Our inspection crews film dams, harbour piles and ships' hulls. Divers can't stay long enough at depth, and hired vehicles are often away when we need them. We build our own field equipment and want a small tethered inspection ROV that two people can launch with a davit and repair on deck.

The pilot needs a colour picture, a second picture for poor light, the vehicle's own lighting, heading and depth. The view must swing from straight up to straight down and stay put when power is off. The vehicle will scrape along concrete and steel. If power fails, it must float up. Its electronics must be reachable with hand tools.

Our deck console gives separately controlled DC channels and a fixed 48 V instrument supply. Our workshop is a small machining and welding shop. Its gear hobber feeds only straight across a blank, and long sheet parts don't fit its deburring drum.

| Item | Target or limit |
|---|---|
| Volume | 25 a year |
| Depth | 457 m, sea water |
| Tether | 335 m, 20 mm, neutral in the sea |
| Size without tether | 1,550 × 950 × 650 mm at most |
| Mass in air, ready to dive | 77 kg |
| Thrust | 334 N ahead, 133 N up |
| Supply at the vehicle | 120 V DC, 2,000 W in all |
| Payload | 14.8 kg of housed instruments, 5 kg in the sea |
| Our accessory clamps | fit 32 mm round and 25 mm square tube |
| Scale in the picture | 100 mm |
| Lifting | one point, 2.5 g snatch with payload |
| Build cost, without tether and console | €40,000 |
| Dedicated tooling | €3,000 in all |

**Design reasoning**

**What the depth and the davit ask**

At 457 m the sea presses with 1,025 × 9.81 × 457 = 4.6 MPa. I expect about 83 kg without ballast. With payload, a 2.5 g snatch is (83.5 + 14.8) × 9.81 × 2.5 = 2,400 N.

**1. Two hulls with an open middle**

Two pressure hulls lie 580 mm apart, high in a crash cage. One central hull would need fewer seals, but it would stand in the way of the lifting jets. The wide spacing also lets the stern thrusters steer.

**2. Four thrusters, two of them canted**

Two thrusters push ahead. A single upright one with 94 N would miss the 133 N target. Two canted at 45° would give 2 × 94 × cos 45° = 133 N, either up or sideways, so no fifth thruster is needed. But I estimate only 88 N from each, which would make 124 N. The pair is therefore turned round the hull tubes to stand 30° from upright: 2 × 88 × cos 30° = 152 N up, with 88 N left sideways.

Ahead, I estimate 14 N too little. At equal power thrust follows diameter to the power 2/3, so the propellers and the shroud that all four share must be (334 / 320)^1.5 = 1.07 times as wide; their pitch and room have to be worked out. That leaves nothing over for a wrong estimate, and the front hangers let hardly a wider shroud past, so a pull test decides.

All four share can, nose, shaft, seals and shroud. Brushed motors of 373 W astern and 186 W in the canted pair follow the console's voltage, so no thruster drivers go under water. At 1,750 rpm a stern motor gives 373 / 183 = 2.0 N m. Its propeller should take 1.8 N m, which leaves 0.2 for seals and bearings. Faster geared motors would be lighter but would add four reducers.

The sea pushes on the 16 mm seal sleeve with 4.6 × 201 = 925 N. With 167 N of thrust, the 6201 bearing carries 1.1 kN. A balanced face seal meets the sea. Behind it are an oil room and a lip seal rated at 70 bar.

**3. Housings for 46 bar**

The hull tubes are 6061-T6, 110 mm outside. Near the ends the wall is 4 mm: 4.6 × 110 / 8 = 63 MPa. At the stepped mouth it is 3 mm: 84 MPa, with the cap's spigot behind it. Buckling governs, at an estimated 130 bar. Acetal would be at its yield, about 65 MPa. The motor cans, 96 mm across, see 55 MPa, or 74 at their mouths.

Each camera looks through a flat acrylic disc, 66 × 20 mm, on a ledge with a 46 mm opening. Its seat carries 4.6 × 65.9² / (64.7² − 47²) = 10 MPa.

**4. Lift that has to survive the depth**

The floats, core and liners are PVC foam of 310 kg/m³, rated for 500 m. About 47.5 litres give 47.5 × (1.025 − 0.31) = 34 kg of lift. Lighter foam would lift more but crush sooner. Foam sits high and ballast low, which puts the centre of buoyancy an estimated 46 mm above that of gravity.

Four steel slugs in the front bar and five split collars on the rear tube weigh 5.0 kg in the sea. They come out when the payload goes on.

**5. A cage that can scrape**

The side loops are 316 tube, 32 × 1.2 mm, to suit the clamps. Aluminium tube of 32 × 2 would weigh 0.51 kg/m against 0.93, but its coating would wear off on concrete and welding would soften it. I accept the extra mass.

A snatched payload midway between the uprights bends a skid with 145 × 2.5 × 0.575 / 4 = 52 N m, or 60 MPa. On the 25 mm square front bar it gives 73 N m, or 112 MPa at a corner, as the bar lies turned by 24°.

Rubber mounts and HDPE hangers insulate the aluminium hull from the stainless cage. Zinc anodes protect the thrusters, the hulls and the front bar.

**6. One bar tilts everything**

Cameras, lamps and two lasers 100 mm apart share a 60 × 40 mm box bar, so light and scale follow the view. A ram would struggle to cover 180° in this space.

The bar carries about 6 kg, at most some 0.1 m off its axis: 6 N m in air. A 0.75 N m gearmotor through a 50:1 worm at 40% efficiency gives 15 N m. It turns at 180 / 50 = 3.6 rpm, or 90° in 4.2 s. The 4° lead angle should hold the view without a brake.

The hobber can't follow a throated wheel. A straight-cut wheel would be quicker to make but would touch the worm only at points. I therefore mill the teeth in a dividing head. The gear case is full of oil, kept just above sea pressure, so its acetal walls don't carry the depth.

The lamp's outer corner sweeps √(140² + 98²) = 171 mm. That stays 9 mm behind the cage's front and 5 mm under its top.

**7. Lifting and leads**

A cranked arm puts the M12 eye over the centre of gravity, 159 mm ahead of its front bolts. The snatch bends it there with 382 N m: 118 MPa with both holes taken out. The same pull twists the spar's 13 mm thick ends with 2,400 × 0.172 / 2 = 206 N m each, or about 87 MPa of shear. The eye is rated for 340 kg. A woven grip takes the tether's pull, and the electrical leg stays slack.

From the splice, one whip goes to each hull. Every socket under a hull has a different number of contacts, so leads can't be crossed there. Port and starboard plugs are alike, so red tape has to mark each port plug and its socket, and green tape the starboard ones; neither is in the model yet. Each stern motor's pair has 335 × 2 × 0.0175 / 1.0 = 12 Ω, a drop of 47 V at 3.9 A that the console adds.

**Making 25 a year without injection moulds**

- Cage: bent and sawn tube with laser-cut uprights, welded in a jig. The uprights' edges are broken before welding, as they don't fit the drum.
- Housings, caps and shafts: turned, with bearing seats in one chucking.
- Shrouds and propellers: sintered from nylon powder. The €3,000 tooling limit rules out moulds for these five shapes.
- Hull skins: ASA, vacuum-formed over one plug for both halves.
- Foam: milled, routed or turned.
- Gear case, saddles and hangers: machined plastic.
- Bought: motors, bearings, seals, connectors, camera modules, lamps' glass and bulbs, lasers, sensors, lifting gear.

**Assembly and deck service**

1. Weld the cage and screw on the hangers.
2. Build the thrusters: lip seal, shaft, bearings, face seal, motor, can, shroud, propeller.
3. Fit sockets and boards to each bulkhead, join the stern thruster, then slide on the hull tube and cap.
4. Bond the foam core to the spar and join both hulls with it; add skins, lifting arm, compass and sensor pod.
5. Slide the hull into the cage from ahead and bolt its four mounts.
6. Bond on the side floats, then hang the canted thrusters and the filled tilt drive with its platform.
7. Fit front bar with its anodes, ballast, tether, remaining floats and leads, then trim in a tank.

Four screws free each front cap. With two nuts off, the boards draw forward on rods while plugged in. To starboard, three bolts first take the sensor pod off the vent plug. Three screws free a stern motor with its nose; the can stays on the hull.

**Check against the brief**

| Target | Verdict |
|---|---|
| Volume | No injection moulds; the workshop's hours for 25 a year have to be worked out |
| Size | Met: 1,400 × 840 × about 570 mm |
| Mass, 77 kg | Missed: about 89 kg with ballast, 83 without. Aluminium loops would save only some 3 kg, so I ask the buyer: can davit and crew take 89 kg, or 98 with payload? |
| Depth | To be tested at 46 bar; stresses as above |
| Tether | Met: 335 m, 20 mm; its neutral weight is to be tested |
| Thrust | Ahead missed on estimate: 320 N, until the wider propellers and shroud under 2 are worked out. Up met on estimate: 152 N. Both to be tested |
| Supply | Only 40 W to spare in steady running, on estimated motor currents that need measuring: 936 + 480 + 504 + 40 = 1,960 W. The fixed 48 V feeds the instruments. All four motors at peak current would make it 2,320 W, which the console must limit |
| Payload | Skid and front bar carry it, with 60 and 112 MPa against yields of about 200 and 240; trim to be tested |
| Clamps | Met: 32 mm loops, 25 mm front bar |
| Picture scale | Lasers sit 100 mm apart; how parallel their beams are has to be measured |
| Pictures, light, heading, depth | Met but for heading: colour and low-light cameras, two 250 W lamps, 0–60 bar transducer. The compass sits some 190 mm from the middle of a stern motor, whose magnets can falsify its reading; it must be checked with motors running, and moved if its error can't be corrected |
| View | Met for travel, 90° each way; holding unpowered to be tested |
| Rising unpowered | Estimated lift 88.4 × 1.025 − 89.2 = 1.4 kg near the surface; to be tested. Foam squeezed by 3% would lose it all, so its shrinkage at 46 bar must be worked out first |
| Snatch | To be tested with 2,400 N |
| Hand-tool access | Met: screwed front caps |
| Build cost | Not costed; shared thruster parts and sintered nylon serve it, but bought parts and labour must be added up before release |
| Tooling | Not costed; the single skin plug serves it, but plug and jigs are still to be priced |

Weak spots:

- The payload balances only where the ballast was. The front bar alone can be trimmed for 1.9 kg of wet weight, and denser loads need extra floats.
- The angle sensor's tang has 0.07 mm a side at 2.8 mm radius, so the tilt reading has 1.4° of play each way.
- The side floats' crowns lie about 3 mm below the top rails. Foam 7 mm higher would lift 0.3 kg more, but would stand 4 mm above the rails and scrape first under a slab. The tether splice and the lasers' connector are tied 4 mm below the middle of their bars, as level with it they would stand 1 mm above the rails. The tether's slack and the compass lead still bow above the rails and can chafe there; before release the slack needs a groove in the deck float, and the lead a lower path.
- The anodised front bar and its couplings touch stainless stubs, which would eat into them, and the bar carries payload over the deck. Two zinc anodes are therefore screwed into the couplings. The couplings' bores and tapped holes and the bar's ends in them are masked from the anodising, so that bare metal carries the current. How long the zinc lasts has to be tested, so I still treat bar and couplings as replaceable.

The model that follows doesn't have the wider propellers and shroud yet. Its release waits for them, the buyer's answer on mass, the foam's shrinkage, the new paths for the tether's slack and the compass lead, and the costing.

design.py (build123d, millimetres) builds the pieces and their assembly, and ends with product, the parts list, where each made piece names the folder of its shop programs. Its other words: bodies: what moves as one, the first standing still; joins: how the copies of a body hold; joints: a tree, each at 0 in the pose drawn; couples: gears, screws, belts and cables; order: each copy with the way it comes from, and how far; show: about six seconds of the product at work; yearly: how many are made in a year; spec: the ratings, loads, sizes and flows of such a product; drives: what moves each axis; tools: tool points with their payload; balances: it walks, flies, swims or balances; harnesses: wires and cables with their ends, holds and runs, cut to length. Part 1 of 5:

FILE: design.py
"""Tethered observation ROV: a twin pressure hull with four thrusters and a tilting camera bar, hung in a tubular crash frame."""
import math
from dataclasses import dataclass
from functools import cache

from build123d import *


PORT, STARBOARD, AFT, AHEAD, UP, DOWN = (1, 0, 0), (-1, 0, 0), (0, 1, 0), (0, -1, 0), (0, 0, 1), (0, 0, -1)
SIDES = (1, -1)  # port, starboard
ABOVE, BELOW = (Align.CENTER, Align.CENTER, Align.MIN), (Align.CENTER, Align.CENTER, Align.MAX)


def sin(degrees):
    return math.sin(math.radians(degrees))


def cos(degrees):
    return math.cos(math.radians(degrees))


def tan(degrees):
    return math.tan(math.radians(degrees))


def facing(at, z, x=None):
    """A place whose z axis points along z."""
    return Location(Plane(at, x_dir=x, z_dir=z))


def around(d, z, angles):
    """Places on a cylinder about Z, facing outward."""
    return [facing((d / 2 * cos(a), d / 2 * sin(a), z), (cos(a), sin(a), 0), UP) for a in angles]


def on_circle(d, z, angles, way=UP):
    """Places on a pitch circle."""
    return [facing((d / 2 * cos(a), d / 2 * sin(a), z), way, PORT) for a in angles]


@dataclass
class Holes:
    """Like holes. Each place lies at a mouth and faces out of it; with a pitch they are tapped to depth; sink is a countersink's diameter."""
    places: list
    d: float
    depth: float
    pitch: float = 0
    blind: bool = False
    sink: float = 0

    @property
    def drill(self):
        return round(self.d - self.pitch + 0.01, 1)

    @property
    def drilled(self):
        return self.depth + 3 * self.pitch * self.blind


# ---- Crash frame
LENGTH, WIDTH, HEIGHT = 1400, 840, 566
RAIL_D, RAIL_WALL = 32, 1.2
LOOP_X, END_Y, TOP_Z, SKID_Z = (WIDTH - RAIL_D) / 2, (LENGTH - RAIL_D) / 2, HEIGHT - RAIL_D / 2, RAIL_D / 2
HEEL_Y, RISE = 215, 34  # the skid turns up toward the stern
STERN_Z = SKID_Z + (END_Y - HEEL_Y) * tan(RISE)
NOSE_BEND, STERN_BEND, SEAM_GAP = 130, 105, 0.6
UPRIGHT_T, UPRIGHT_W, SLOT_W, SLOT_H = 2, 145, 36, 24
FRONT_Y, FRONT_WINDOW, FRONT_WINDOWS, FRONT_SLOTS = -412, 80, (400, 295, 190), (485, 100)
REAR_Y, REAR_WINDOW, REAR_WINDOWS, REAR_SLOTS = 308, 56, (408, 334, 260), (472, 196)
BAR, BAR_WALL, TOP_BAR_Y = 25, 1.2, (-328, 354)
REAR_TUBE_D, REAR_TUBE_Y = 25, 450
REAR_TUBE_Z = SKID_Z + (REAR_TUBE_Y - HEEL_Y) * tan(RISE)
FRONT_BAR_ANGLE, COUPLING_X, JOINT_GAP, STUB_COPE = 24, 318, 1, 0.3  # the front bar meets the lower bends 24 degrees down
COUPLING_L, COUPLING_W, COUPLING_GAP, COUPLING_EDGE, COUPLING_PIN_X = 130, 40, 1, 3, 35
BAND_W, BAND_T = 9, 0.6
HANGER_W, HANGER_T, HANGER_END, HANGER_LUG, HANGER_SCREW = 50, 22, 30, 4, 24
MOUNT_D, MOUNT_L, MOUNT_STUD, MOUNT_NUT = 30, 25, 10, 10  # rubber bobbins
FRONT_BAR = Pos(0, NOSE_BEND - END_Y, SKID_Z + NOSE_BEND) * Rot(FRONT_BAR_ANGLE, 0, 0) * Pos(0, -NOSE_BEND, 0)
STUB_HOLES = Holes([Pos(COUPLING_X + COUPLING_PIN_X - LOOP_X, 0, BAR / 2)], 6.1, BAR)
FRONT_BAR_HOLES = Holes([Pos(s * (COUPLING_X - COUPLING_PIN_X), 0, BAR / 2) for s in SIDES], 6.1, BAR)
FLOOD_HOLES = Holes([facing((s * (LOOP_X - 75), BAR / 2, 0), (0, 1, 0)) for s in SIDES], 4, BAR)  # a sealed square tube would be crushed at depth: it floods from below and vents above
STAY_VENT = Holes([Pos(8, 0, BAR / 2)], FLOOD_HOLES.d, BAR_WALL)  # lets the air out under the stay's welded end
TRIM_D, TRIM_L, TRIM_GAP, TRIM_SCREW_X, TRIM_SEAT, TRIMS_AT = 60, 40, 1, 21, 10, range(-255, -74, 45)  # ballast aft: stainless collars on the rear tube
SLUG, SLUG_L, SLUGS = 22, 139.5, 4  # ballast forward: it fills the front bar between the couplings' pins, and a length of plastic pipe replaces each slug taken out
SLUG_GAP = 0.4  # at each end of a slug, for its coat and the saw's scatter
TRIM_EDGE, TRIM_COUNTERBORE = 1.5, 10
TRIM_HOLE = Holes([facing((TRIM_SCREW_X, TRIM_GAP / 2, 0), (0, -1, 0), PORT)], 5, 11, 0.8, blind=True)
TRIM_SCREW_HOLE = Holes([facing((-TRIM_SCREW_X, TRIM_SEAT, 0), (0, 1, 0), PORT)], 5.5, TRIM_SEAT - TRIM_GAP / 2)
COUPLING_HOLES = Holes([Pos(s * COUPLING_PIN_X, 0, -BAR / 2) for s in SIDES], 6.1, 4, blind=True)
COUPLING_ANODE_HOLE = Holes([facing((-18, COUPLING_W / 2, -7), AFT)], 6, (COUPLING_W - BAR) / 2, 1)  # the lower halves carry zinc, and the upper ones' holes are spare; threads, bores and bar ends are masked from the anodising, to pass the current on

# ---- Sealed spigots: two O-rings of 3.5 cord behind three radial screws
CORD, GROOVE_W, GROOVE_DEPTH, GROOVES_AT = 3.5, 4.8, 2.8, (17.5, 25)
SMALL_CORD, SMALL_GROOVE_W, SMALL_GROOVE_DEPTH = 2, 2.7, 1.6
FINE_CORD, FINE_GROOVE_W, FINE_GROOVE_DEPTH = 1.5, 2, 1.2
SPIGOT_L, SPIGOT_STEP, SPIGOT_PLAY, SPIGOT_SCREW, SPIGOT_ANGLES = 30, 11, 0.1, 7, (90, 210, 330)
SPIGOT_RISE = 2  # the mouth is so much wider than the bore; an O-ring stands 1.4 over the bore, and passes the screw holes untouched
PLASTIC_PLAY = 0.3  # of acetal in aluminium: a camera cap grows by 0.27 when it is soaked and lies on a deck at 45 C
HEAD_SUNK, LEAD_IN, BOND, GLAND_SEAT_D, GLAND_THREAD_L, THICK_WASHER = 0.3, 0.6, 0.2, 21, 24, 4


def wall_holes(od, bore, z, angles=SPIGOT_ANGLES):
    return Holes(around(od, z, angles), 4.5, (od - bore) / 2, sink=9 + 2 * HEAD_SUNK)


def spigot_holes(bore, z, depth=10.5, angles=SPIGOT_ANGLES, play=SPIGOT_PLAY):
    return Holes(around(bore + SPIGOT_RISE - play, z, angles), 4, depth, 0.7, blind=True)


def gland_hole(place, depth=GLAND_THREAD_L + 2.5, blind=True):
    return Holes([place], 12, depth, 1.5, blind)  # M12 x 1.5, EN 60423


# ---- Thrusters: z runs toward the propeller from the mouth of the can
CAN_D, CAN_BORE, CAN_L, CAN_CAP_T, CAN_CAP_ROOM, CAN_CAP_FLOOR = 96, 88, 200, 12, 58, 5
MOTOR_D, STERN_MOTOR_L, VERTRAN_MOTOR_L, MOTOR_PILOT, MOTOR_PCD, MOTOR_ROOM = 80, 130, 100, 40, 64, 76
MOTOR_BOSS, MOTOR_Z, LEAD_WAY, MOTOR_SOCKET_Y, MOTOR_SOCKET_H = 76, -SPIGOT_L - 6, 8, 16, 3  # a vertran's wires pass under its motor by a slot in this boss
HEAT_SLEEVE_L, HEAT_SLEEVE_PLAY = 100, 0.3  # fills the gap between a stern motor and its can
NOSE_FLANGE, NOSE_NECK, NOSE_TIP, NOSE_SHOULDER, NOSE_L = 12, 40, 38, 87, 107
SHAFT_D, SHAFT_COLLAR, SHAFT_TIP, SHAFT_TAIL, SHAFT_SHOULDER, SHAFT_END = 12, 16, 10, -14, 138, 155
THRUST_BEARING_D, THRUST_BEARING_W = 32, 10  # 6201 in an H7 seat, between a shoulder and a circlip: it takes the sea's push on the shaft and the thrust, 1.1 kN
BEARING_D, BEARING_W, BEARING_Z, BEARING_FLOAT = 28, 8, 30, 0.1  # 6001, sliding in an H7 seat
LIP_SEAL_D, LIP_SEAL_W, LIP_SEAL_Z, LIP_SEAL_WEB, OIL_ROOM = 18, 5, 44, 4, 19  # it bears the whole sea if the face seal leaks; the room between them is three quarters full of oil
SEAT_D, SEAL_W, SEAL_HEAD_D, SEAL_SLEEVE_D, SEAL_STEP, FACE_SEAL_L, SEAL_ROOM = 23, 7, 26, 16, 18, 40, 28  # EN 12756 KB 012, the balanced form
CLIP_T, CLIP_GROOVE_W, CLIP_GROOVE = 1.2, 1.3, 0.85  # DIN 472
TANG_W, TANG_L, DRIVE_PIN_Z, SEAL_SLEEVE_END = 4, 8, 112, 116
TANG_SLOT_W = TANG_W + 0.3  # motor and propeller shaft each run in their own bearings, so the tang floats in its slot
SHROUD_D, SHROUD_BORE, SHROUD_L, SHROUD_HUB, STRUT_T, STRUT_ANGLES = 164, 144, 72, 48, 6, (30, 150, 270)
SHROUD_LIP, THROAT, SHROUD_EXIT, SHROUD_TAIL = 2, (26, 45), 151, 3.4  # a Kort nozzle: bell mouth, throat with 1 mm of tip gap, 7 degree diffuser, and a round tail for going astern
SHROUD_WALL = 2
SHROUD_VENTS = Holes([place for z in (24, 56) for place in around(SHROUD_D, z, range(0, 360, 90))], 4, SHROUD_WALL + 0.5)  # the nozzle is hollow, and floods and drains by these
STRUT_CHORD, SLIT_W = 18, 3
EAR_Y, EAR_W, CLAMP_L, OIL_Z = 29, 10.5, 14, 59  # the shroud's clamp and the oil plug
ANODE_D, ANODE_L, ANODE_STUD = 19, 30, 7  # bare threads and countersinks carry its current on to can, bulkhead and hull tube
PROP_D, PROP_HUB, PROP_HUB_L, PROP_Z, BLADES = SHROUD_BORE - 2, 32, 30, 109, 3
SEAT_Z = PROP_Z - FACE_SEAL_L  # the seal's head turns in the sea, whose pressure closes its faces; the propeller backs its spring
SHAFT_STEP = SEAT_Z + SEAL_STEP
STERN_PITCH, VERTRAN_PITCH = 160, 115  # at 1750 rpm they take 1.8 and 0.8 N m, which leaves 0.2 for seals and bearings, and give about 160 and 88 N
STERN_BLADE = ((12, 24, 7.5), (28, 26, 5.5), (44, 28, 4), (58, 26, 3), (72, 22, 2))  # radius, chord, thickness
VERTRAN_BLADE = ((12, 22, 6.5), (28, 22, 4.5), (44, 20, 3.2), (58, 18, 2.4), (72, 15, 1.8))
CAN_HOLES = [wall_holes(CAN_D, CAN_BORE, z) for z in (-SPIGOT_SCREW, SPIGOT_SCREW - CAN_L)]
NOSE_SPIGOT_HOLES = spigot_holes(CAN_BORE, -SPIGOT_SCREW)
NOSE_MOTOR_HOLES = Holes(on_circle(MOTOR_PCD, MOTOR_Z, (0, 180), DOWN), 5, 12, 0.8, blind=True)
NOSE_GLAND_HOLE = gland_hole(Pos(0, -MOTOR_PCD / 2, NOSE_FLANGE))
NOSE_LEAD_HOLE = Holes(NOSE_GLAND_HOLE.places, LEAD_WAY, NOSE_FLANGE - MOTOR_Z)
NOSE_ANODE_HOLE = Holes(on_circle(MOTOR_PCD, NOSE_FLANGE, (330,)), 6, ANODE_STUD + 1.5, 1, blind=True)
NOSE_OIL_HOLE = Holes(around(NOSE_NECK, OIL_Z, (0,)), 8, (NOSE_NECK - OIL_ROOM) / 2 + 1, 1)
SHAFT_PIN_HOLE = Holes(around(SHAFT_TIP, DRIVE_PIN_Z, (0,)), 3, SHAFT_TIP)
SLEEVE_PIN_HOLE = Holes(around(SEAL_SLEEVE_D, DRIVE_PIN_Z, (0,)), 3.2, SEAL_SLEEVE_D)

# ---- Hull
HULL_X, HULL_Z, HULL_R, SKIN_T, SKIN_FLAT, SKIN_SEAM = 290, 400, 68, 3, 1, 0.3
SKIN_FRONT, SKIN_REAR, BAY_Y, BAY_R, NOTCH_Y, NOTCH_R = -365, 290, -5, 130, 245, 25
SKIN_LAP, SKIN_SEAT, WINDOW_R = 16, 2 * (HULL_R - SKIN_T) - 0.1, 7
SKIN_VENT_D, SKIN_VENT_X, SKIN_VENT_Y = 8, 260, 188  # the air round each bulkhead leaves by a hole in the deck, behind the side float
CORE_GAP, CORE_HALF, CORE_FRONT, CORE_REAR = 0.5, 220, -70, 250
FLOAT_W, FLOAT_FRONT, FLOAT_PEAK_Y, FLOAT_REAR, FLOAT_PEAK, FLOAT_TAIL, FLOAT_CROWN, FLOAT_EDGE = 80, -230, -200, 180, 165, 138, 25, 12  # the crown stays below the top rails
DECK_T, DECK_FRONT, DECK_REAR, DECK_CORNER = 80, -308, 305, 15  # this float adds the lift that the hull's foam lacks
JET_W, JET_L, JET_R, ARM_SLOT_W = 380, 170, 80, 72  # openings for the vertrans' jets and the lifting arm
BOW_FLOAT_W, BOW_FLOAT_L, BOW_FLOAT_T = 390, 123, 2 * HULL_R  # under the front of the deck float, behind the platform; it carries the ballast
COMPASS_NOOK, COMPASS_NOOK_R, LEAD_SLOT_W, LEAD_SLOT_END = 128, 30, 30, 10
LINER_D, LINER_CLEAR = 2 * (HULL_R - SKIN_T - CORE_GAP), 14  # foam between the tubes and the skin, clear of the screws
CAP_D, CAP_L, CAP_FACE_Y, CAP_EDGE, CAP_ROOM, CAP_WALL, CAP_ANGLES = 110, 6, -433, 3, 86, 22, (60, 120, 240, 300)  # the hatch carries nothing but the pod: four screws free it, and it draws out beside the tilt drive
NOSE_RING_EDGE, NOSE_RING_Y = 4, SKIN_FRONT + SKIN_LAP  # a ring round the tube's mouth takes the front mount, the tilt arm and the skins
TUBE_D, TUBE_ID, TUBE_BORE, TUBE_BORED, TUBE_FRONT = 110, 101, 102, 140, CAP_FACE_Y + CAP_L  # 63 MPa of hoop stress at 46 bar; it buckles at about 130 bar
FLANGE_T, FLANGE_PCD, FLANGE_ANGLES, KEY_ROOM = 10, 119, range(-45, 226, 30), 40  # a snatch bends the tube with 290 N m here: 0.6 kN on the top screws, a quarter of their preload
BULKHEAD_D, BULKHEAD_L, BULKHEAD_BORE, BULKHEAD_ROOM, BULKHEAD_Y, BULKHEAD_FLAT, BULKHEAD_RIM = 127, 116, 58, 70, 102, 52, 18  # four flats; three leave a rim for the flange's screws
NOSE_RING_L, TUBE_L = NOSE_RING_Y - TUBE_FRONT, BULKHEAD_Y - BULKHEAD_L / 2 - TUBE_FRONT
STERN_Y = BULKHEAD_Y + BULKHEAD_L / 2 + CAN_L
TAIL_RING_L, TAIL_RING_BORE = 36, CAN_D + 0.4  # it slides over the can's powder coat
RING_FLAT, ARM_BOLT_PITCH = LOOP_X - UPRIGHT_T / 2 - HANGER_T - MOUNT_L - HULL_X, 24
SPAR_L, SPAR_W, SPAR_T, SPAR_Y, SPAR_BOLT_X, SPAR_BOLT_PITCH = 580, 50, 20, 130, 26, 26
SPAR_DOWEL_X, SPAR_DOWEL_PITCH, DOWEL_SUNK = 9, 34, 8  # two dowels hold each hull within 0.05 degree, or 0.6 at the tilt axis
VENT_THREAD, VENT_L, VENT_HEAD, VENT_SEAT, VENT_SEAT_L, VENT_RELIEF = 20, CAP_WALL, 30, 24, 7, 3  # M20 x 1.5 behind a sealed land
PORT_SEAT, PORT_NECK, PORT_SEAT_L = 0.8, 2.4, 3.5
POD_D, POD_NECK, POD_L, POD_DISC, POD_SENSOR_Z, POD_SEAT, POD_SEAT_D = 120, 84, 77, 22, 27, 18, 30
POD_FOOT, POD_PCD, POD_ANGLES = 8, 96, (30, 150, 270)  # the pod seals nothing: it is screwed on over the vent plug, outside the cap's O-rings
NIPPLE_L, NIPPLE_BORE, SNUBBER_BORE, SNUBBER_PATH = 20, 2.5, 1, ((0, -8), (0, 20), (-28, 52))  # a thin tube damps the depth reading; its path is (up, ahead) from the nipple
COMPASS_AT, COMPASS_D, COMPASS_RIM, COMPASS_CONE, COMPASS_H, COMPASS_BORE, COMPASS_ROOM, COMPASS_BASE_T = (180, SPAR_Y), 120, 27, (98, 88), 46, 72, 30, 7
COMPASS_LEAD_Z = 14.5
CANT, VERTRAN_AT = 30, (180, -100, 251.5)  # from upright: the pair gives 152 N up and 88 N sideways
COLLAR_D, COLLAR_W, LUG_T, LUG_FROM, LUG_TO = 128, 25, 26, 72, 145  # lug and bolts are measured from the vertran's axis
FRONT_LINER, MIDDLE_LINER = (NOSE_RING_Y, VERTRAN_AT[1] - COLLAR_W / 2), (VERTRAN_AT[1] + COLLAR_W / 2, TUBE_FRONT + TUBE_L - FLANGE_T - KEY_ROOM)
REAR_LINER = (STERN_Y - CAN_L + LINER_CLEAR, SKIN_REAR - SKIN_LAP)
BRACKET_D, BRACKET_T, BRACKET_TAIL, BRACKET_EAR, BRACKET_EAR_W, BRACKET_SLIT, BRACKET_BOLTS = 124, 16, 40, 80, 36, 6, (86, 114)
FAIRING_D, FAIRING_TAPER, FAIRING_ROWS = 120, 13.5, ((-166, 25), (-18, 135))  # rows: along the can, and the tail's centre aft of it
SOCKET_GRID = [(x, y) for y in (-44, -4, 42) for x in (-22.5, 22.5)]  # 16 or more for the fingers round each sleeve
SOCKET_THREAD, SOCKET_L, PLUG_L = 11.11, 30, 62  # 7/16-20 UNF
SOCKET_USES = {"camera": 8, "aux": 6, "vertran": 4, "lamp": 3, "tether": 16, "sensor": 5}  # contacts: no plug fits another socket. Inboard and outboard, from the front row aft
TETHER_THREAD = 12.7  # 1/2-20 UNF in the whole aft row, so that one bulkhead serves either side
TRAY_W, TRAY_L, TRAY_DROP, TRAY_TAB, TRAY_TAB_H, SHEET_T, SHEET_R = 83, 378, 24, 30, 20, 2, 2
RUNNER_W, RUNNER_WALL, RUNNER_EDGE, RUNNER_L = 6, 1.5, 2, TRAY_L - 18  # nylon strips on its edges ride in the bore, and keep all metal 1.5 off it
TRAY_RODS, TRAY_ROD_L, TRAY_ROD_SUNK = [(s * 10, -39) for s in SIDES], TRAY_L + 14, 7.5  # the tray slides on two rods, whose nuts lie just inside the tube's mouth
BOARD_W, BOARD_L, BOARD_T, BOARD_INSET, BOARDS_AT, STANDOFF_D, STANDOFF_L = 72, 110, 1.6, 4.5, (177, 312), 4.2, 8
POSTS_AT, POST_H, POST_D, POST_PEG, POST_BORES, POST_W = ((87, -10), (87, 20), (244.5, 16)), 38, 7, 4.8, (6.6, 9), 5  # cable posts on the tray: one for the heavy bundle and two for the signals
BOARD_HOLES = [(a * (BOARD_L / 2 - BOARD_INSET), b * (BOARD_W / 2 - BOARD_INSET)) for a in SIDES for b in SIDES]

TUBE_HOLES = Holes(around(TUBE_D, SPIGOT_SCREW - TUBE_L, CAP_ANGLES), 4.5, (TUBE_D - TUBE_BORE) / 2)
FLANGE_HOLES, FLANGE_DOWEL_HOLE = (Holes(on_circle(FLANGE_PCD, 0, angles), d, FLANGE_T) for angles, d in ((FLANGE_ANGLES, 4.5), ((90,), 4.02)))
BULKHEAD_FLANGE_HOLES = Holes(on_circle(FLANGE_PCD, -BULKHEAD_L / 2, FLANGE_ANGLES, DOWN), 4, 11.5, 0.7, blind=True)
BULKHEAD_DOWEL_HOLES = [Holes(on_circle(FLANGE_PCD, -BULKHEAD_L / 2, (90,), DOWN), 4, DOWEL_SUNK + 1, blind=True),
                        Holes([facing((a * SPAR_DOWEL_X, BULKHEAD_FLAT, SPAR_Y - BULKHEAD_Y + b * SPAR_DOWEL_PITCH / 2), (0, 1, 0)) for a in SIDES for b in SIDES], 6, DOWEL_SUNK + 1, blind=True)]
BULKHEAD_SPIGOT_HOLES = spigot_holes(CAN_BORE, BULKHEAD_L / 2 + SPIGOT_SCREW)
BULKHEAD_SOCKET_HOLES = [Holes([facing((x, -BULKHEAD_FLAT, z), (0, -1, 0), PORT) for x, z in grid], d, 33, 1.27) for grid, d in ((SOCKET_GRID[:4], SOCKET_THREAD), (SOCKET_GRID[4:], TETHER_THREAD))]
BULKHEAD_SPAR_HOLES = Holes([facing((a * SPAR_BOLT_X, BULKHEAD_FLAT, SPAR_Y - BULKHEAD_Y + b * SPAR_BOLT_PITCH / 2), (0, 1, 0)) for a in SIDES for b in SIDES], 8, 15, 1.25, blind=True)  # a pair for either side
BULKHEAD_TRAY_HOLES = Holes([facing((x, y, -BULKHEAD_L / 2 - SPIGOT_L), DOWN) for x, y in TRAY_RODS], 4, 9, 0.7, blind=True)
BULKHEAD_EARTH_HOLE = Holes([facing((0, 40, -BULKHEAD_L / 2 - SPIGOT_L), DOWN, PORT)], 4, 9, 0.7, blind=True)
CAP_SPIGOT_HOLES = spigot_holes(TUBE_BORE, -SPIGOT_SCREW, angles=CAP_ANGLES)
CAP_FACE_HOLES = Holes(on_circle(POD_PCD, CAP_L, POD_ANGLES), 4, 8.5, 0.7, blind=True)  # for the pod, or a puller
NOSE_RING_BORE = TUBE_D + BOND
RING_CAP_HOLES = wall_holes(2 * HULL_R, TUBE_D, NOSE_RING_L - SPIGOT_SCREW, CAP_ANGLES)
RING_MOUNT_HOLE = Holes([facing((RING_FLAT, 0, NOSE_RING_Y - FRONT_Y), PORT)], 8, RING_FLAT - TUBE_D / 2 + 0.2, 1.25)
RING_ARM_HOLES = Holes([facing((-RING_FLAT, s * ARM_BOLT_PITCH / 2, NOSE_RING_Y - FRONT_Y), STARBOARD) for s in SIDES], 6, RING_FLAT - TUBE_D / 2 + 2.2, 1)
RING_SKIN_HOLES = Holes(around(SKIN_SEAT, SKIN_LAP / 2, (90, 270)), 4, (SKIN_SEAT - TUBE_D) / 2 + 0.1, 0.7)
TAIL_SKIN_HOLES = Holes(around(SKIN_SEAT, -SKIN_LAP / 2, (90, 270)), 4, 10.5, 0.7, blind=True)
TAIL_MOUNT_HOLE = Holes([facing((RING_FLAT, 0, REAR_Y - SKIN_REAR), PORT)], 8, RING_FLAT - CAN_D / 2 + 0.2, 1.25)
TAIL_SET_HOLES = Holes(around(2 * HULL_R, REAR_Y - SKIN_REAR, (120, 240)), 6, HULL_R - CAN_D / 2 + 0.1, 1)
SKIN_SCREWS = [(s * HULL_X, y) for s in SIDES for y in (SKIN_FRONT + SKIN_LAP / 2, SKIN_REAR - SKIN_LAP / 2)]
SKIN_HOLES = Holes([Pos(x, y, HULL_R) for x, y in SKIN_SCREWS], 5.5, SKIN_T + 0.1)
COMPASS_HOLES = Holes(on_circle(COMPASS_D - 11, COMPASS_RIM, (0, 180)), 4.5, COMPASS_RIM)
COMPASS_GLAND_HOLE = gland_hole(facing((0, 2 - COMPASS_D / 2, COMPASS_LEAD_Z), AHEAD, PORT), 27, False)
COMPASS_SCREW_X = [COMPASS_AT[0] + place.position.X for place in COMPASS_HOLES.places]
DECK_HOLES = Holes([Pos(x, SPAR_Y, HULL_R) for x in COMPASS_SCREW_X], 4.5, SKIN_T)
SKIN_VENTS = Holes([Pos(s * SKIN_VENT_X, SKIN_VENT_Y, HULL_R) for s in SIDES], SKIN_VENT_D, SKIN_T)
SKIN_WINDOWS = [(s * (HULL_X + x), y, w, h) for s in SIDES for x, y, w, h in ((-22.5, VERTRAN_AT[1], 82, 36), (-7, BULKHEAD_Y + 2, 102, 150))]  # for the collars' lugs, and for the plugs with a hand round them
SPAR_BOLT_HOLES = Holes([Pos(a * (HULL_X - SPAR_BOLT_X), b * SPAR_BOLT_PITCH / 2, SPAR_T) for a in SIDES for b in SIDES], 9, SPAR_T)
SPAR_DOWEL_HOLES = Holes([Pos(a * (HULL_X - SPAR_DOWEL_X), b * SPAR_DOWEL_PITCH / 2, SPAR_T) for a in SIDES for b in SIDES], 6.02, SPAR_T)
SPAR_COUNTERBORE, SPAR_Z = (15, 5), HULL_R - SKIN_T - SPAR_T
SPAR_REBATE = HULL_X - BULKHEAD_D / 2 + 8  # its ends are stepped to lie on the bulkheads
SPAR_COMPASS_HOLES = Holes([Pos(x, 0, SPAR_T) for x in COMPASS_SCREW_X], 4, 9, 0.7, blind=True)
POD_SENSOR_HOLE = gland_hole(facing((0, POD_SEAT, POD_SENSOR_Z), (0, 1, 0), PORT), 14)
POD_NIPPLE_HOLE = Holes([Pos(0, 0, POD_L)], 8, 10, 1.25, blind=True)
POD_PASSAGE = Holes(POD_NIPPLE_HOLE.places, 6, POD_L - POD_SENSOR_Z)
POD_RIM_HOLE = Holes(around(POD_D, POD_L - POD_DISC + 8, (180,)), 6, 18, 1, blind=True)
POD_FOOT_HOLES = Holes(on_circle(POD_PCD, 0, POD_ANGLES, DOWN), 4.5, POD_FOOT)
VERTRAN_IN_COLLAR = Pos(VERTRAN_AT[0] - HULL_X, VERTRAN_AT[2] - HULL_Z) * Rot(0, 0, CANT)  # x toward the hull, y toward the propeller
COLLAR_HOLES = Holes([VERTRAN_IN_COLLAR * facing((x, 0, 0), (0, -1, 0)) for x in BRACKET_BOLTS], 8, 16.5, 1.25, blind=True)
BRACKET_L = LUG_TO - 10
BRACKET_CLIP_HOLE = Holes([facing((BRACKET_L, 0, -BRACKET_T / 2), PORT, DOWN)], 4, 12.5, 0.7, blind=True)
BRACKET_HOLES = Holes([Pos(x, 0, 0) for x in BRACKET_BOLTS], 9, BRACKET_T)
BRACKET_PINCH_HOLE, BRACKET_PINCH_THREAD = (Holes([facing((10 - BRACKET_EAR, s * BRACKET_EAR_W / 2, -BRACKET_T / 2), (0, s, 0))], d, (BRACKET_EAR_W - BRACKET_SLIT) / 2, pitch) for s, d, pitch in ((-1, 6.6, 0), (1, 6, 1)))

# ---- Tilt drive: x runs aft, y up and z to port from the middle of the worm wheel
# Case and motor can are one room with about 110 ml of oil. It is pumped in through the fill valve until it runs clear at the can's plug; with that shut, 10 ml more charge the compensator.
# 46 bar and a swing of 50 K change that by 5 ml of the compensator's 16, so the oil stays over the sea's pressure, by 0.4 bar at most.
TILT_Y, TILT_Z, TILT_RANGE = -520, 390, 90
CASE_W, CASE_R, CASE_FRONT, CASE_REAR, CASE_FOOT, ARM_L, ARM_H = 44, 53, -42, 60, -80, 126, 48
CASE_X = 212
ARM_SEAT = HULL_X - RING_FLAT - CASE_X  # the face of each arm that lies on its nose ring
ARM_W, ARM_STEP = CASE_W / 2 + ARM_SEAT, CASE_REAR + 12
MODULE, TEETH, CENTRES, WHEEL_W, WHEEL_HUB, WHEEL_BORE, WHEEL_ROOT, BACKLASH = 1.5, 50, 48, 12, 30, 14, 1.2, 0.12
LEAD_ANGLE, WORM_HALF, WORM_COLLAR, WORM_JOURNAL, WORM_BEARING_D, WORM_RELIEF, WORM_SPAN, WORM_END = 4.1, 16, 14, 10, 26, 21, 24, 37
WHEEL_PCD, WORM_LEAD = MODULE * TEETH / cos(LEAD_ANGLE), math.pi * MODULE / cos(LEAD_ANGLE)
WORM_PCD = round(2 * CENTRES - WHEEL_PCD, 1)
WHEEL_THROAT, WHEEL_D = WHEEL_PCD + 2 * MODULE, WHEEL_PCD + 3 * MODULE  # the rim wraps the worm, so the teeth bear along lines: 290 MPa at the rated torque with one pair carrying, 330 stalled
POCKET_D, POCKET_FLOOR, COVER_FROM, COVER_T, COVER_PCD = 82, -7.1, 14, 8, 94
PIVOT_D, OUTER_JOURNAL, BUSH_WALL, BUSH_L, RUNNING, PRESS = 16, 12, 1, 8, 0.04, 0.03
TILT_SEAL_D, TILT_SEAL_W, KEY_W, KEY_L, KEY_Z, KEY_SUNK = 26, 6, 5, 16, 3.2, 3  # DIN 6885 key
TILT_CAN_D, TILT_CAN_BORE, TILT_CAN_RIM, TILT_CAN_FLOOR, TILT_CAN_END, TILT_PLUG_THREAD, TILT_PLUG_L, TILT_PLUG_T = 38, 30, 23, 41, 156, 32, 12, 12
TILT_CAN_LAND, TILT_CAN_STEP, STEP_ANGLE, OIL_SLOT = 36, 49, 30, 4  # the O-ring passes the dog screw's hole untouched, and a cone leads it into its land
GEARMOTOR_D, GEARMOTOR_L, GEARMOTOR_PILOT, GEARMOTOR_PCD, SMALL_TANG_W, SMALL_TANG_L = 28, 85, 10, 17, 2, 4
SMALL_SLOT_W, WORM_SLIP = SMALL_TANG_W + 0.1, 0.03  # the bought tangs have 0.07 a side; the worm's front journal slips into its bearing, which no anvil reaches
POT_D, POT_L = 26, 11  # the boards pass it when the port tray is drawn
POT_FLANGE, POT_FLANGE_T, POT_PCD, POT_ANGLES, POT_TRIM, POT_PILOT, POT_PILOT_L = 44, 3, 35, (135, 315), 15, 12, 7  # it is zeroed by turning it in its slots
CAN_FACE, CASE_SET_AT = TILT_CAN_FLOOR - 3, CASE_REAR - 7
ARM_HOLES = Holes([Pos(FRONT_Y - TILT_Y, HULL_Z - TILT_Z + s * ARM_BOLT_PITCH / 2, CASE_W / 2) for s in SIDES], 6.2, CASE_W)
IDLE_HOLES = Holes(ARM_HOLES.places, ARM_HOLES.d, ARM_W)
CASE_COVER_HOLES = Holes(on_circle(COVER_PCD, CASE_W / 2, range(45, 360, 90)), 4, 10, 0.7, blind=True)
CASE_SET_HOLE = Holes([facing((CASE_SET_AT, CASE_FOOT, 0), (0, -1, 0))], 6, -CASE_FOOT - CENTRES - TILT_CAN_D / 2 + 0.3, 1)
TILT_CAN_DIMPLE = Holes(around(TILT_CAN_D - SPIGOT_PLAY, CASE_SET_AT, (180,)), 4.1, 1.5, blind=True)  # its dog screw takes the worm's thrust, 530 N at most
CASE_OIL_HOLE = Holes(around(2 * CASE_R, 6, (60,)), 10, CASE_R - POCKET_D / 2 + 0.4, 1)
CASE_FILL_HOLE = Holes(around(2 * CASE_R, 6, (95,)), 8, CASE_R - POCKET_D / 2 + 0.4, 1)
COVER_HOLES = Holes([Pos(0, 0, COVER_T) * place for place in CASE_COVER_HOLES.places], 4.5, COVER_T)
COVER_POT_HOLES = Holes(on_circle(POT_PCD, CASE_W / 2 + COVER_T, POT_ANGLES), 3, 8, 0.5, blind=True)
GEARMOTOR_HOLES = Holes(on_circle(GEARMOTOR_PCD, 0, (90, 270)), 3, 6, 0.5)
TILT_CAN_HOLES = Holes(on_circle(GEARMOTOR_PCD, CAN_FACE, (90, 270), DOWN), 3.4, TILT_CAN_FLOOR - CAN_FACE)
TILT_OIL_HOLES = Holes(on_circle(GEARMOTOR_D - 2, CAN_FACE, (0, 180), DOWN), 3.5, TILT_CAN_FLOOR - CAN_FACE)
TILT_BLEED_HOLE = Holes(around(TILT_CAN_D - SPIGOT_PLAY, TILT_CAN_FLOOR + GEARMOTOR_L + 7, (0,)), 8, (TILT_CAN_D - TILT_CAN_BORE) / 2 + 0.6, 1)

# ---- Tilt platform: the origin lies on the tilt axis, in the middle of the bar
TILT_BAR_HALF, TILT_BAR_W, TILT_BAR_H, TILT_BAR_WALL, HUB_L = 188, 60, 40, 3, 44
HUB_W, HUB_H = TILT_BAR_W - 2 * TILT_BAR_WALL - 0.4, TILT_BAR_H - 2 * TILT_BAR_WALL - 0.4
LAMP_X, LAMP_Z, LAMP_BRACKET_T, LAMP_BRACKET_W, LAMP_SCREW_PITCH = TILT_BAR_HALF - HUB_L / 2, 60, 12, 44, 22
LAMP_NECK, LAMP_TAIL, LAMP_CONE, LAMP_THREAD, LAMP_BORE, LAMP_FLOOR, LAMP_HOOD_D, LAMP_L = 32, -30, (10, 32), 68, 47, 34, 76, 98
GLASS_D, GLASS_T, GLASS_Z, HOOD_THREAD_L, BULB_H = 60, 15, 75, 14, 47.5
HOLDER_D, HOLDER_L, HOLDER_FLANGE, HOLDER_FLANGE_T, HOLDER_Z, HOLDER_PCD = 17, 14, 34, 3, 23, 26
HOLDER_WELL, HOLDER_POCKET, HOLDER_SEAT, HOLDER_FLOOR = HOLDER_FLANGE + 2, HOLDER_D + 2, HOLDER_Z - HOLDER_FLANGE_T, HOLDER_Z - HOLDER_L - 10
CUTOUT_D, CUTOUT_L, WAVE_H = 5, 10, 2  # a thermal cut-out is bonded in beside the holder; a wave washer holds the reflector against the glass
CUTOUT_HOLE = Holes([Pos(11, 0, HOLDER_SEAT)], 9, HOLDER_SEAT - HOLDER_FLOOR - 3)
CAMERA_X, CAMERA_Y, CAMERA_Z, CAMERA_D, CAMERA_BORE, CAMERA_L, CAMERA_CAP_T = 80, -70, -66, 76, 64, 150, 8
PORT_D, PORT_T, PORT_PLAY, PORT_SUNK, PORT_OPENING, PORT_LEDGE = 66, 20, 0.15, 12, 46, 8  # a plain disc on a ledge: 1.43 times as wide as its opening, 10 MPa on its seat at 46 bar
PORT_FACE, HOOD_OPENING, HOOD_L, VIDEO_HOOD_D, NIGHT_HOOD_D = PORT_T - PORT_SUNK, 58, 22, 94, 86
MODULE_W, MODULE_FRONT, ZOOM_L, NIGHT_L, SLED_W, SLED_L, SLED_TAB_H = 42, -16, 76, 66, 30, 80, 18
SLED_SCREWS, MODULE_SCREWS = [(s * 9, -10) for s in SIDES], (48, 70)
SADDLE_L, SADDLE_Y, SADDLE_HORN, SADDLE_EDGE, SADDLE_BAND, SADDLE_SCREW = 24, 17, 16, 6, 4, (29, -6)
SADDLE_TOP = -CAMERA_Z - TILT_BAR_H / 2
LASER_X, LASER_PITCH, LASER_D, LASER_L, LASER_Z = 65, 100, 20, 72, 26
LASER_BLOCK_W, LASER_BLOCK_L, LASER_BLOCK_H, LASER_BLOCK_Y = 130, 60, 46, -10
CAMERA_HOLES = wall_holes(CAMERA_D, CAMERA_BORE, SPIGOT_SCREW - CAMERA_L)
CAMERA_CAP_HOLES = spigot_holes(CAMERA_BORE, SPIGOT_SCREW, 13, play=PLASTIC_PLAY)
CAMERA_PULL_HOLES = Holes(on_circle(44, -CAMERA_CAP_T, (0, 180), DOWN), 5, 12, 0.8, blind=True)  # for a puller
CAMERA_SLED_HOLES = Holes([Pos(x, y, SPIGOT_L) for x, y in SLED_SCREWS], 3, 7, 0.5, blind=True)
SADDLE_HOLES = Holes([facing((s * SADDLE_SCREW[0], SADDLE_TOP, SADDLE_SCREW[1]), (0, 1, 0)) for s in SIDES], 5, 14.5, 0.8, blind=True)
LASER_BLOCK_HOLES = Holes([facing((s * 34, 0, LASER_BLOCK_Y), (0, -1, 0)) for s in SIDES], 5, 14.5, 0.8, blind=True)
LASER_SET_HOLES = Holes([facing((s * LASER_PITCH / 2, LASER_BLOCK_H, 0), (0, 1, 0)) for s in SIDES], 5, LASER_BLOCK_H - LASER_Z - LASER_D / 2 + 0.3, 0.8)
LAMP_BRACKET_HOLES = Holes([Pos(s * LAMP_SCREW_PITCH / 2, -LAMP_Z, 0) for s in SIDES], 5.5, LAMP_BRACKET_T)
LAMP_SET_HOLE = Holes(around(LAMP_BRACKET_W, -LAMP_BRACKET_T / 2, (90,)), 5, (LAMP_BRACKET_W - LAMP_NECK) / 2 + 0.2, 0.8)
LAMP_HOLDER_HOLES = Holes(on_circle(HOLDER_PCD, HOLDER_SEAT, (90, 270)), 3, 6, 0.5, blind=True)  # left bare: the holder's screws earth the body
HUB_PIN_HOLE = Holes([facing((0, HUB_H / 2, 0), (0, 1, 0))], 6, HUB_H)
HUB_LAMP_HOLES = Holes([facing((-HUB_W / 2, 0, s * LAMP_SCREW_PITCH / 2), STARBOARD) for s in SIDES], 5, 12, 0.8, blind=True)
TILT_SHAFT_HOLE = Holes(around(PIVOT_D, LAMP_X - CASE_X, (90,)), 6, PIVOT_D)
SADDLE_SCREWS = [(s * CAMERA_X + a * SADDLE_SCREW[0], b * (SADDLE_Y + SADDLE_SCREW[1])) for s in SIDES for a in SIDES for b in SIDES]
LASER_SCREWS = [(LASER_X + place.position.X, 0) for place in LASER_BLOCK_HOLES.places]
TILT_BAR_HOLES = [  # screws sit inside the bar and are reached through the opposite wall
    Holes([Pos(x, y, TILT_BAR_H / 2) for x, y in SADDLE_SCREWS] + [facing((x, y, -TILT_BAR_H / 2), DOWN) for x, y in LASER_SCREWS], 10, TILT_BAR_WALL),
    Holes([Pos(x, y, TILT_BAR_H / 2) for x, y in LASER_SCREWS] + [facing((x, y, -TILT_BAR_H / 2), DOWN) for x, y in SADDLE_SCREWS]
          + [facing((s * LAMP_X + a * LAMP_SCREW_PITCH / 2, -TILT_BAR_W / 2, 0), AHEAD) for s in SIDES for a in SIDES], 5.5, TILT_BAR_WALL),
    Holes([Pos(s * LAMP_X, 0, TILT_BAR_H / 2) for s in SIDES], 6.1, TILT_BAR_H)]

# ---- Tether and fittings on the top bars
TETHER_D, GRIP_D, GRIP_LEG, GRIP_Y, WHIPPING_L = 20, 28, 16, 100, 18
EYE_D, EYE_WIRE, EYE_H, EYE_COLLAR, EYE_THREAD, EYE_SHANK = 42, 12, 26, 30, 12, 20.5  # DIN 580 M12, for 340 kg
EYE_Y, LIFT_ARM_W, LIFT_ARM_T, LIFT_ARM_FOOT, LIFT_ARM_DROP = -42, 40, 25, 4, 28  # a cranked arm on the spar holds the eye over the centre of gravity
LIFT_CRANK, LIFT_BOLTS, LIFT_WINDOW = (-6, 44), ((-11, -13), (11, -13), (0, 13)), (0, SPAR_Y - 4, LIFT_ARM_W + 6, SPAR_W + 14)
LIFT_ARM_TOP = LIFT_ARM_FOOT + LIFT_ARM_T
LIFT_ARM_HOLES = Holes([facing((SPAR_Y + y, LIFT_ARM_TOP, x), (0, 1, 0)) for x, y in LIFT_BOLTS], 8.5, LIFT_ARM_TOP)
LIFT_EYE_HOLE = Holes([facing((EYE_Y, LIFT_ARM_TOP - LIFT_ARM_DROP, 0), (0, 1, 0))], EYE_THREAD, LIFT_ARM_T, 1.75)
SPAR_ARM_HOLES = Holes([Pos(x, y, SPAR_T) for x, y in LIFT_BOLTS], 8, SPAR_T, 1.25)
EYE_FOOT = HULL_Z + SPAR_Z + SPAR_T + LIFT_ARM_TOP - LIFT_ARM_DROP
EYE_Z = EYE_FOOT + EYE_H
SHACKLE_D, SHACKLE_W, SHACKLE_L, SHACKLE_LEAN, ROPE_EYE_D = 10, 20, 40, 60, 28  # it leans aft while the tether is slack
SHACKLE_HALF = SHACKLE_W / 2 + SHACKLE_D + 0.5
SHACKLE = Pos(0, EYE_Y, EYE_Z) * Rot(-SHACKLE_LEAN, 0, 0) * Pos(0, 0, (EYE_D - EYE_WIRE + SHACKLE_D) / 2 + SHACKLE_L)
SHACKLE_HOLE = Holes([facing((-SHACKLE_HALF, 0, 0), STARBOARD)], SHACKLE_D, SHACKLE_D + 1, 1.5)
GRIP_PATH = [Vector(x, GRIP_Y, z) for x, z in ((-20, 612), (-36, 705), (-4, 803), (-8, 864))]
LEAD_D, WHIP_D, CLIP_W, CLIP_REACH = 5.2, 10.4, 12, 12
BEACON_X, BEACON_Z, BEACON_D, BEACON_L, BEACON_TIES, STAY_L = 135, 280, 66, 190, (45, 145), 240
TAPE_X, TOP_TAPE_X, TAPE_W = 228, 362, 45
SPLICE_D, SPLICE_L, SPLICE_X, SPLICE_TIE_X = 34, 130, 185, 24
SLEEVE_D, SLEEVE_L, SLEEVE_X, INLINE_D, INLINE_L, TIE_W, TIE_T, TIE_X = 34, 50, -167, 16, 110, 8, 1.2, 42
TIE_DROP = 4  # splice and connector are tied so far below the middle of their bars, to lie under the rails' top


# ==== Features that several pieces share

def half_section(*rows):
    """Half the section of a turned piece. Rows are (diameter, z); a third number chamfers that corner or, if negative, rounds it."""
    with BuildSketch(Plane.XZ) as section:
        Polygon(*[(row[0] / 2, row[1]) for row in rows], align=None)
        for d, z, size in (row for row in rows if len(row) == 3):
            corner = section.vertices().sort_by_distance((d / 2, z, 0))[0]
            if size > 0:
                chamfer(corner, size)
            else:
                fillet(corner, -size)
    return section.sketch


def groove(d, root, z, width, way=1):
    """Rows of a groove about z in the diameter d, in the order of way."""
    a, b = z - way * width / 2, z + way * width / 2
    return [(d, a), (root, a), (root, b), (d, b)]


def small_groove(bore, z, play=SPIGOT_PLAY):
    return groove(bore - play, bore - 2 * SMALL_GROOVE_DEPTH, z, SMALL_GROOVE_W)


def spigot(bore, z, way, play=SPIGOT_PLAY):
    """Rows of a sealed spigot, from its shoulder at z to its tip. The step keeps the O-rings clear of the screw holes."""
    d = bore - play
    grooves = [row for at in GROOVES_AT for row in groove(d, bore - 2 * GROOVE_DEPTH, z + way * at, GROOVE_W, way)]
    return [(d + SPIGOT_RISE, z), (d + SPIGOT_RISE, z + way * SPIGOT_STEP), (d, z + way * (SPIGOT_STEP + 1)), *grooves, (d, z + way * SPIGOT_L, 0.6)]


def seat(bore, z, way):
    """Rows of the stepped mouth, at z, of a bore that takes a spigot."""
    return [(bore + SPIGOT_RISE, z, 0.4), (bore + SPIGOT_RISE, z + way * (SPIGOT_STEP + 1)), (bore, z + way * (SPIGOT_STEP + 3.5))]


def plug_stem(thread, length):
    """Rows of a screwed plug under its shoulder at z = 0, from the tip up: thread, then the neck that carries the O-ring."""
    return [(thread, -length, 1), (thread, -PORT_SEAT_L - 0.7), (thread - PORT_NECK, -PORT_SEAT_L - 0.7), (thread - PORT_NECK, 0)]


def vent_stem():
    """Rows of the stem that closes a front cap, from the tip up: thread, relief, and a land with an O-ring in a closed groove."""
    land, relief = VENT_SEAT - PLASTIC_PLAY / 2, VENT_SEAT_L + VENT_RELIEF
    return [(VENT_THREAD, -VENT_L, 1), (VENT_THREAD, -relief), (VENT_THREAD - PORT_NECK, -relief), (VENT_THREAD - PORT_NECK, -VENT_SEAT_L), (land, -VENT_SEAT_L, 0.4),
            *small_groove(VENT_SEAT, -VENT_SEAT_L / 2, PLASTIC_PLAY / 2), (land, 0)]


def gland_bore(z, way):
    """Rows of an M12 x 1.5 port on the axis, from its mouth at z to the 8 mm cable way."""
    return [(12, z), *[(d, z + way * (GLAND_THREAD_L + past)) for d, past in ((12, 2.5), (10.5, 2.5), (10.5, 7), (8, 7.75))]]


def drill(*sets):
    """Cuts sets of Holes into the part being built."""
    for holes in sets:
        with Locations(*holes.places):
            Cylinder(holes.d / 2, holes.depth, align=BELOW, mode=Mode.SUBTRACT)
            if holes.sink:
                Cone(1, holes.sink - 1, holes.sink - 2, rotation=(0, 0, 45), mode=Mode.SUBTRACT)
            if holes.blind:
                Cylinder(holes.drill / 2, holes.drilled, align=BELOW, mode=Mode.SUBTRACT)
                with Locations((0, 0, -holes.drilled)):
                    Cone(0, holes.drill / 2, 0.3 * holes.drill, align=BELOW, mode=Mode.SUBTRACT)


def bore(d, start, end, place=Location()):
    """Cuts a plain bore along the z axis of place."""
    with Locations(place * Pos(0, 0, start)):
        Cylinder(d / 2, end - start, align=ABOVE, mode=Mode.SUBTRACT)


def cut_box(x, y, z):
    """Cuts away what lies between the pairs of limits."""
    with Locations(tuple(sum(limits) / 2 for limits in (x, y, z))):
        Box(*(abs(b - a) for a, b in (x, y, z)), mode=Mode.SUBTRACT)


def rounded_outline(*corners):
    """A polygon through corners (x, y, radius), counter-clockwise."""
    with BuildSketch() as outline:
        Polygon(*[corner[:2] for corner in corners], align=None)
        for x, y, radius in corners:
            if radius:
                fillet(outline.vertices().sort_by_distance((x, y, 0))[0], radius)
    return outline.sketch


def box_section(w, h, wall, x):
    with BuildSketch(Plane.YZ.offset(x)) as section:
        Rectangle(w, h)
        Rectangle(w - 2 * wall, h - 2 * wall, mode=Mode.SUBTRACT)
    return section.sketch

def angle_section(length, height):
    """A sheet along +x with a flange bent up at x = 0, seen from the side."""
    with BuildSketch(Plane.XZ) as section:
        Polygon((0, 0), (length, 0), (length, SHEET_T), (SHEET_T, SHEET_T), (SHEET_T, height), (0, height), align=None)
        fillet(section.vertices().sort_by_distance((SHEET_T, SHEET_T, 0))[0], SHEET_R)
        fillet(section.vertices().sort_by_distance((0, 0, 0))[0], SHEET_R + SHEET_T)
    return section.sketch


# ==== Crash frame

LOOP_CORNERS = ((-END_Y, TOP_Z, NOSE_BEND), (-END_Y, SKID_Z, NOSE_BEND), (HEEL_Y, SKID_Z, STERN_BEND), (END_Y, STERN_Z, STERN_BEND), (END_Y, TOP_Z, STERN_BEND))


def make_side_loop():
    with BuildPart() as loop:
        with BuildLine(Plane.YZ) as path:  # the butt weld lies in the top rail
            FilletPolyline((-SEAM_GAP / 2, TOP_Z), *[corner[:2] for corner in LOOP_CORNERS], (SEAM_GAP / 2, TOP_Z), radius=[corner[2] for corner in LOOP_CORNERS])
        with BuildSketch(Plane((0, -SEAM_GAP / 2, TOP_Z), z_dir=AHEAD)):
            Circle(RAIL_D / 2)
            Circle(RAIL_D / 2 - RAIL_WALL, mode=Mode.SUBTRACT)
        sweep(path=path.line)
    return loop.part


def hanger_screws(slots):
    return slots[0] - HANGER_SCREW, slots[1] + HANGER_SCREW


def upright(y, window, windows, slots):
    """A plate between the rails: x runs aft from its middle at y, and its own y is the height."""
    def foot(x):
        return SKID_Z + RAIL_D / 2 if y + x < HEEL_Y else SKID_Z + (y + x - HEEL_Y) * tan(RISE) + RAIL_D / 2 / cos(RISE)

    half, top = UPRIGHT_W / 2, TOP_Z - RAIL_D / 2
    with BuildPart() as plate:
        with BuildSketch():
            Polygon((-half, foot(-half)), (half, foot(half)), (half, top), (-half, top), align=None)
            with Locations(*[(0, z) for z in windows]):
                Circle(window / 2, mode=Mode.SUBTRACT)
            with Locations(*[(0, z) for z in slots]):
                RectangleRounded(SLOT_W, SLOT_H, 2, mode=Mode.SUBTRACT)
            with Locations(*[(0, z) for z in hanger_screws(slots)]):
                Circle(6.6 / 2, mode=Mode.SUBTRACT)
        extrude(amount=UPRIGHT_T)
    return plate.part


def make_front_upright():
    return upright(FRONT_Y, FRONT_WINDOW, FRONT_WINDOWS, FRONT_SLOTS)


def make_rear_upright():
    return upright(REAR_Y, REAR_WINDOW, REAR_WINDOWS, REAR_SLOTS)


COPE_TIP = 11  # a coped tube ends this far from the rail's centre line


def make_top_bar():
    with BuildPart() as bar:
        extrude(box_section(BAR, BAR, BAR_WALL, 0), LOOP_X - COPE_TIP, both=True)
        for side in SIDES:
            bore(RAIL_D, -BAR, BAR, Pos(side * LOOP_X, 0, 0))
        drill(FLOOD_HOLES)
    return bar.part


def make_rear_tube():
    with BuildPart() as tube:
        with BuildSketch(Plane.YZ):
            Circle(REAR_TUBE_D / 2)
            Circle(REAR_TUBE_D / 2 - BAR_WALL, mode=Mode.SUBTRACT)
        extrude(amount=LOOP_X - COPE_TIP, both=True)
        for side in SIDES:
            bore(RAIL_D, -BAR, BAR, Pos(side * LOOP_X, 0, 0))
    return tube.part


def make_bar_stub():
    start = COUPLING_X + JOINT_GAP / 2 - LOOP_X
    with BuildPart() as stub:
        extrude(box_section(BAR, BAR, BAR_WALL, start), -COPE_TIP - start)
        bore(RAIL_D + STUB_COPE, -BAR, BAR, Pos(0, STUB_COPE, 0))  # the rail curves through this cope
        drill(STUB_HOLES)
    return stub.part


def make_beacon_stay():
    with BuildPart() as stay:
        extrude(box_section(BAR, BAR, BAR_WALL, 0), STAY_L)
        drill(STAY_VENT)
    return stay.part


def make_front_bar():
    with BuildPart() as bar:
        extrude(box_section(BAR, BAR, BAR_WALL, 0), COUPLING_X - JOINT_GAP / 2, both=True)
        drill(FRONT_BAR_HOLES)
    return bar.part


def make_ballast_slug():
    with BuildPart() as slug:
        Box(SLUG_L, SLUG, SLUG)
    return slug.part


def make_trim_weight():
    """Half a collar about z, on the side of +y; two like halves are screwed together."""
    with BuildPart() as half:
        revolve(half_section((REAR_TUBE_D, -TRIM_L / 2), (TRIM_D, -TRIM_L / 2, TRIM_EDGE), (TRIM_D, TRIM_L / 2, TRIM_EDGE), (REAR_TUBE_D, TRIM_L / 2)), Axis.Z)
        cut_box((-TRIM_D, TRIM_D), (-TRIM_D, TRIM_GAP / 2), (-TRIM_L, TRIM_L))
        bore(TRIM_COUNTERBORE, 0, TRIM_D / 2, TRIM_SCREW_HOLE.places[0])
        drill(TRIM_HOLE, TRIM_SCREW_HOLE)
    return half.part


def make_coupling_half():
    with BuildPart() as half:
        with Locations((0, 0, -COUPLING_GAP / 2)):
            Box(COUPLING_L, COUPLING_W, (COUPLING_W - COUPLING_GAP) / 2, align=BELOW)
        fillet(half.edges().filter_by(Axis.X).group_by(Axis.Z)[0], COUPLING_EDGE)
        Box(COUPLING_L, BAR, BAR, mode=Mode.SUBTRACT)
        drill(COUPLING_HOLES, COUPLING_ANODE_HOLE)
    return half.part


def hanger_holes(slots):
    return Holes([Pos(z - HULL_Z, 0, 0) for z in hanger_screws(slots)], 6, 16, 1, blind=True), Holes([Pos(0, 0, 0)], 9, HANGER_T)


def hanger(slots):
    """The strip inside an upright that carries a hull mount: x is the height over the hull's axis, and the lugs on z = 0 key into the slots."""
    with BuildPart() as strip:
        with BuildSketch():
            with Locations((sum(slots) / 2 - HULL_Z, 0)):
                RectangleRounded(slots[0] - slots[1] + 2 * HANGER_END, HANGER_W, 5)
        extrude(amount=-HANGER_T)
        with BuildSketch():
            with Locations(*[(z - HULL_Z, 0) for z in slots]):
                RectangleRounded(SLOT_H - 0.5, SLOT_W - 0.5, 3)
        extrude(amount=HANGER_LUG)
        drill(*hanger_holes(slots))
    return strip.part


def make_front_hanger():
    return hanger(FRONT_SLOTS)


def make_rear_hanger():
    return hanger(REAR_SLOTS)


# ==== Thrusters

def pressure_tube(outside, inside, length, holes, *middle):
    with BuildPart() as tube:
        revolve(half_section(*outside, *seat(inside, 0, -1), *middle, *seat(inside, -length, 1)[::-1]), Axis.Z)
        drill(*holes)
    return tube.part


def make_motor_can():
    return pressure_tube([(CAN_D, -CAN_L, 0.3), (CAN_D, 0, 0.3)], CAN_BORE, CAN_L, CAN_HOLES)


def make_thruster_nose():
    floor, race, relief, web = BEARING_Z + BEARING_W + BEARING_FLOAT, THRUST_BEARING_D + 0.01, BEARING_D - 5, LIP_SEAL_Z - LIP_SEAL_WEB
    with BuildPart() as nose:
        revolve(half_section(
            (MOTOR_BOSS, MOTOR_Z, 0.5), (MOTOR_BOSS, -SPIGOT_L), *spigot(CAN_BORE, 0, -1)[::-1], (CAN_D, 0, 0.5), (CAN_D, NOSE_FLANGE, -6),
            (NOSE_NECK, NOSE_FLANGE, -2), (NOSE_NECK, NOSE_SHOULDER), (NOSE_TIP, NOSE_SHOULDER), (NOSE_TIP, NOSE_L, 0.6),
            (SEAL_ROOM, NOSE_L, 0.6), (SEAL_ROOM, SEAT_Z + SEAL_W), (SEAT_D, SEAT_Z + SEAL_W, 0.6), (SEAT_D, SEAT_Z),
            (OIL_ROOM, SEAT_Z), (OIL_ROOM, LIP_SEAL_Z + LIP_SEAL_W + 2), (LIP_SEAL_D, LIP_SEAL_Z + LIP_SEAL_W + 0.5), (LIP_SEAL_D, LIP_SEAL_Z), (SHAFT_D + 1, LIP_SEAL_Z), (SHAFT_D + 1, web),
            (relief, web), (relief, floor), (BEARING_D + 0.01, floor), (BEARING_D + 0.01, THRUST_BEARING_W, 0.4), (race, THRUST_BEARING_W),
            *groove(race, THRUST_BEARING_D + 2 * CLIP_GROOVE, -CLIP_GROOVE_W / 2, CLIP_GROOVE_W, -1), (race, -5), (THRUST_BEARING_D + 3, -8),
            (THRUST_BEARING_D + 3, MOTOR_Z + 3), (MOTOR_PILOT, MOTOR_Z + 3), (MOTOR_PILOT, MOTOR_Z, 0.5)), Axis.Z)
        drill(NOSE_SPIGOT_HOLES, NOSE_MOTOR_HOLES, NOSE_GLAND_HOLE, NOSE_LEAD_HOLE, NOSE_OIL_HOLE, NOSE_ANODE_HOLE)
        cut_box((-LEAD_WAY / 2, LEAD_WAY / 2), (-CAN_D / 2, -MOTOR_PCD / 2), (MOTOR_Z, -SPIGOT_L))
    return nose.part


def make_heat_sleeve():
    inside, outside = MOTOR_D + BOND, CAN_BORE - HEAT_SLEEVE_PLAY
    with BuildPart() as sleeve:
        revolve(half_section((inside, -HEAT_SLEEVE_L, LEAD_IN), (outside, -HEAT_SLEEVE_L, 1), (outside, 0, 1), (inside, 0, LEAD_IN)), Axis.Z)
    return sleeve.part


def make_can_cap():
    with BuildPart() as cap:
        revolve(half_section(*spigot(CAN_BORE, 0, -1)[::-1], (CAN_D, 0, 0.5), (CAN_D, CAN_CAP_T, -3), (0, CAN_CAP_T), (0, CAN_CAP_FLOOR), (CAN_CAP_ROOM, CAN_CAP_FLOOR, -3), (CAN_CAP_ROOM, -SPIGOT_L, 1)), Axis.Z)
        drill(NOSE_SPIGOT_HOLES)
    return cap.part
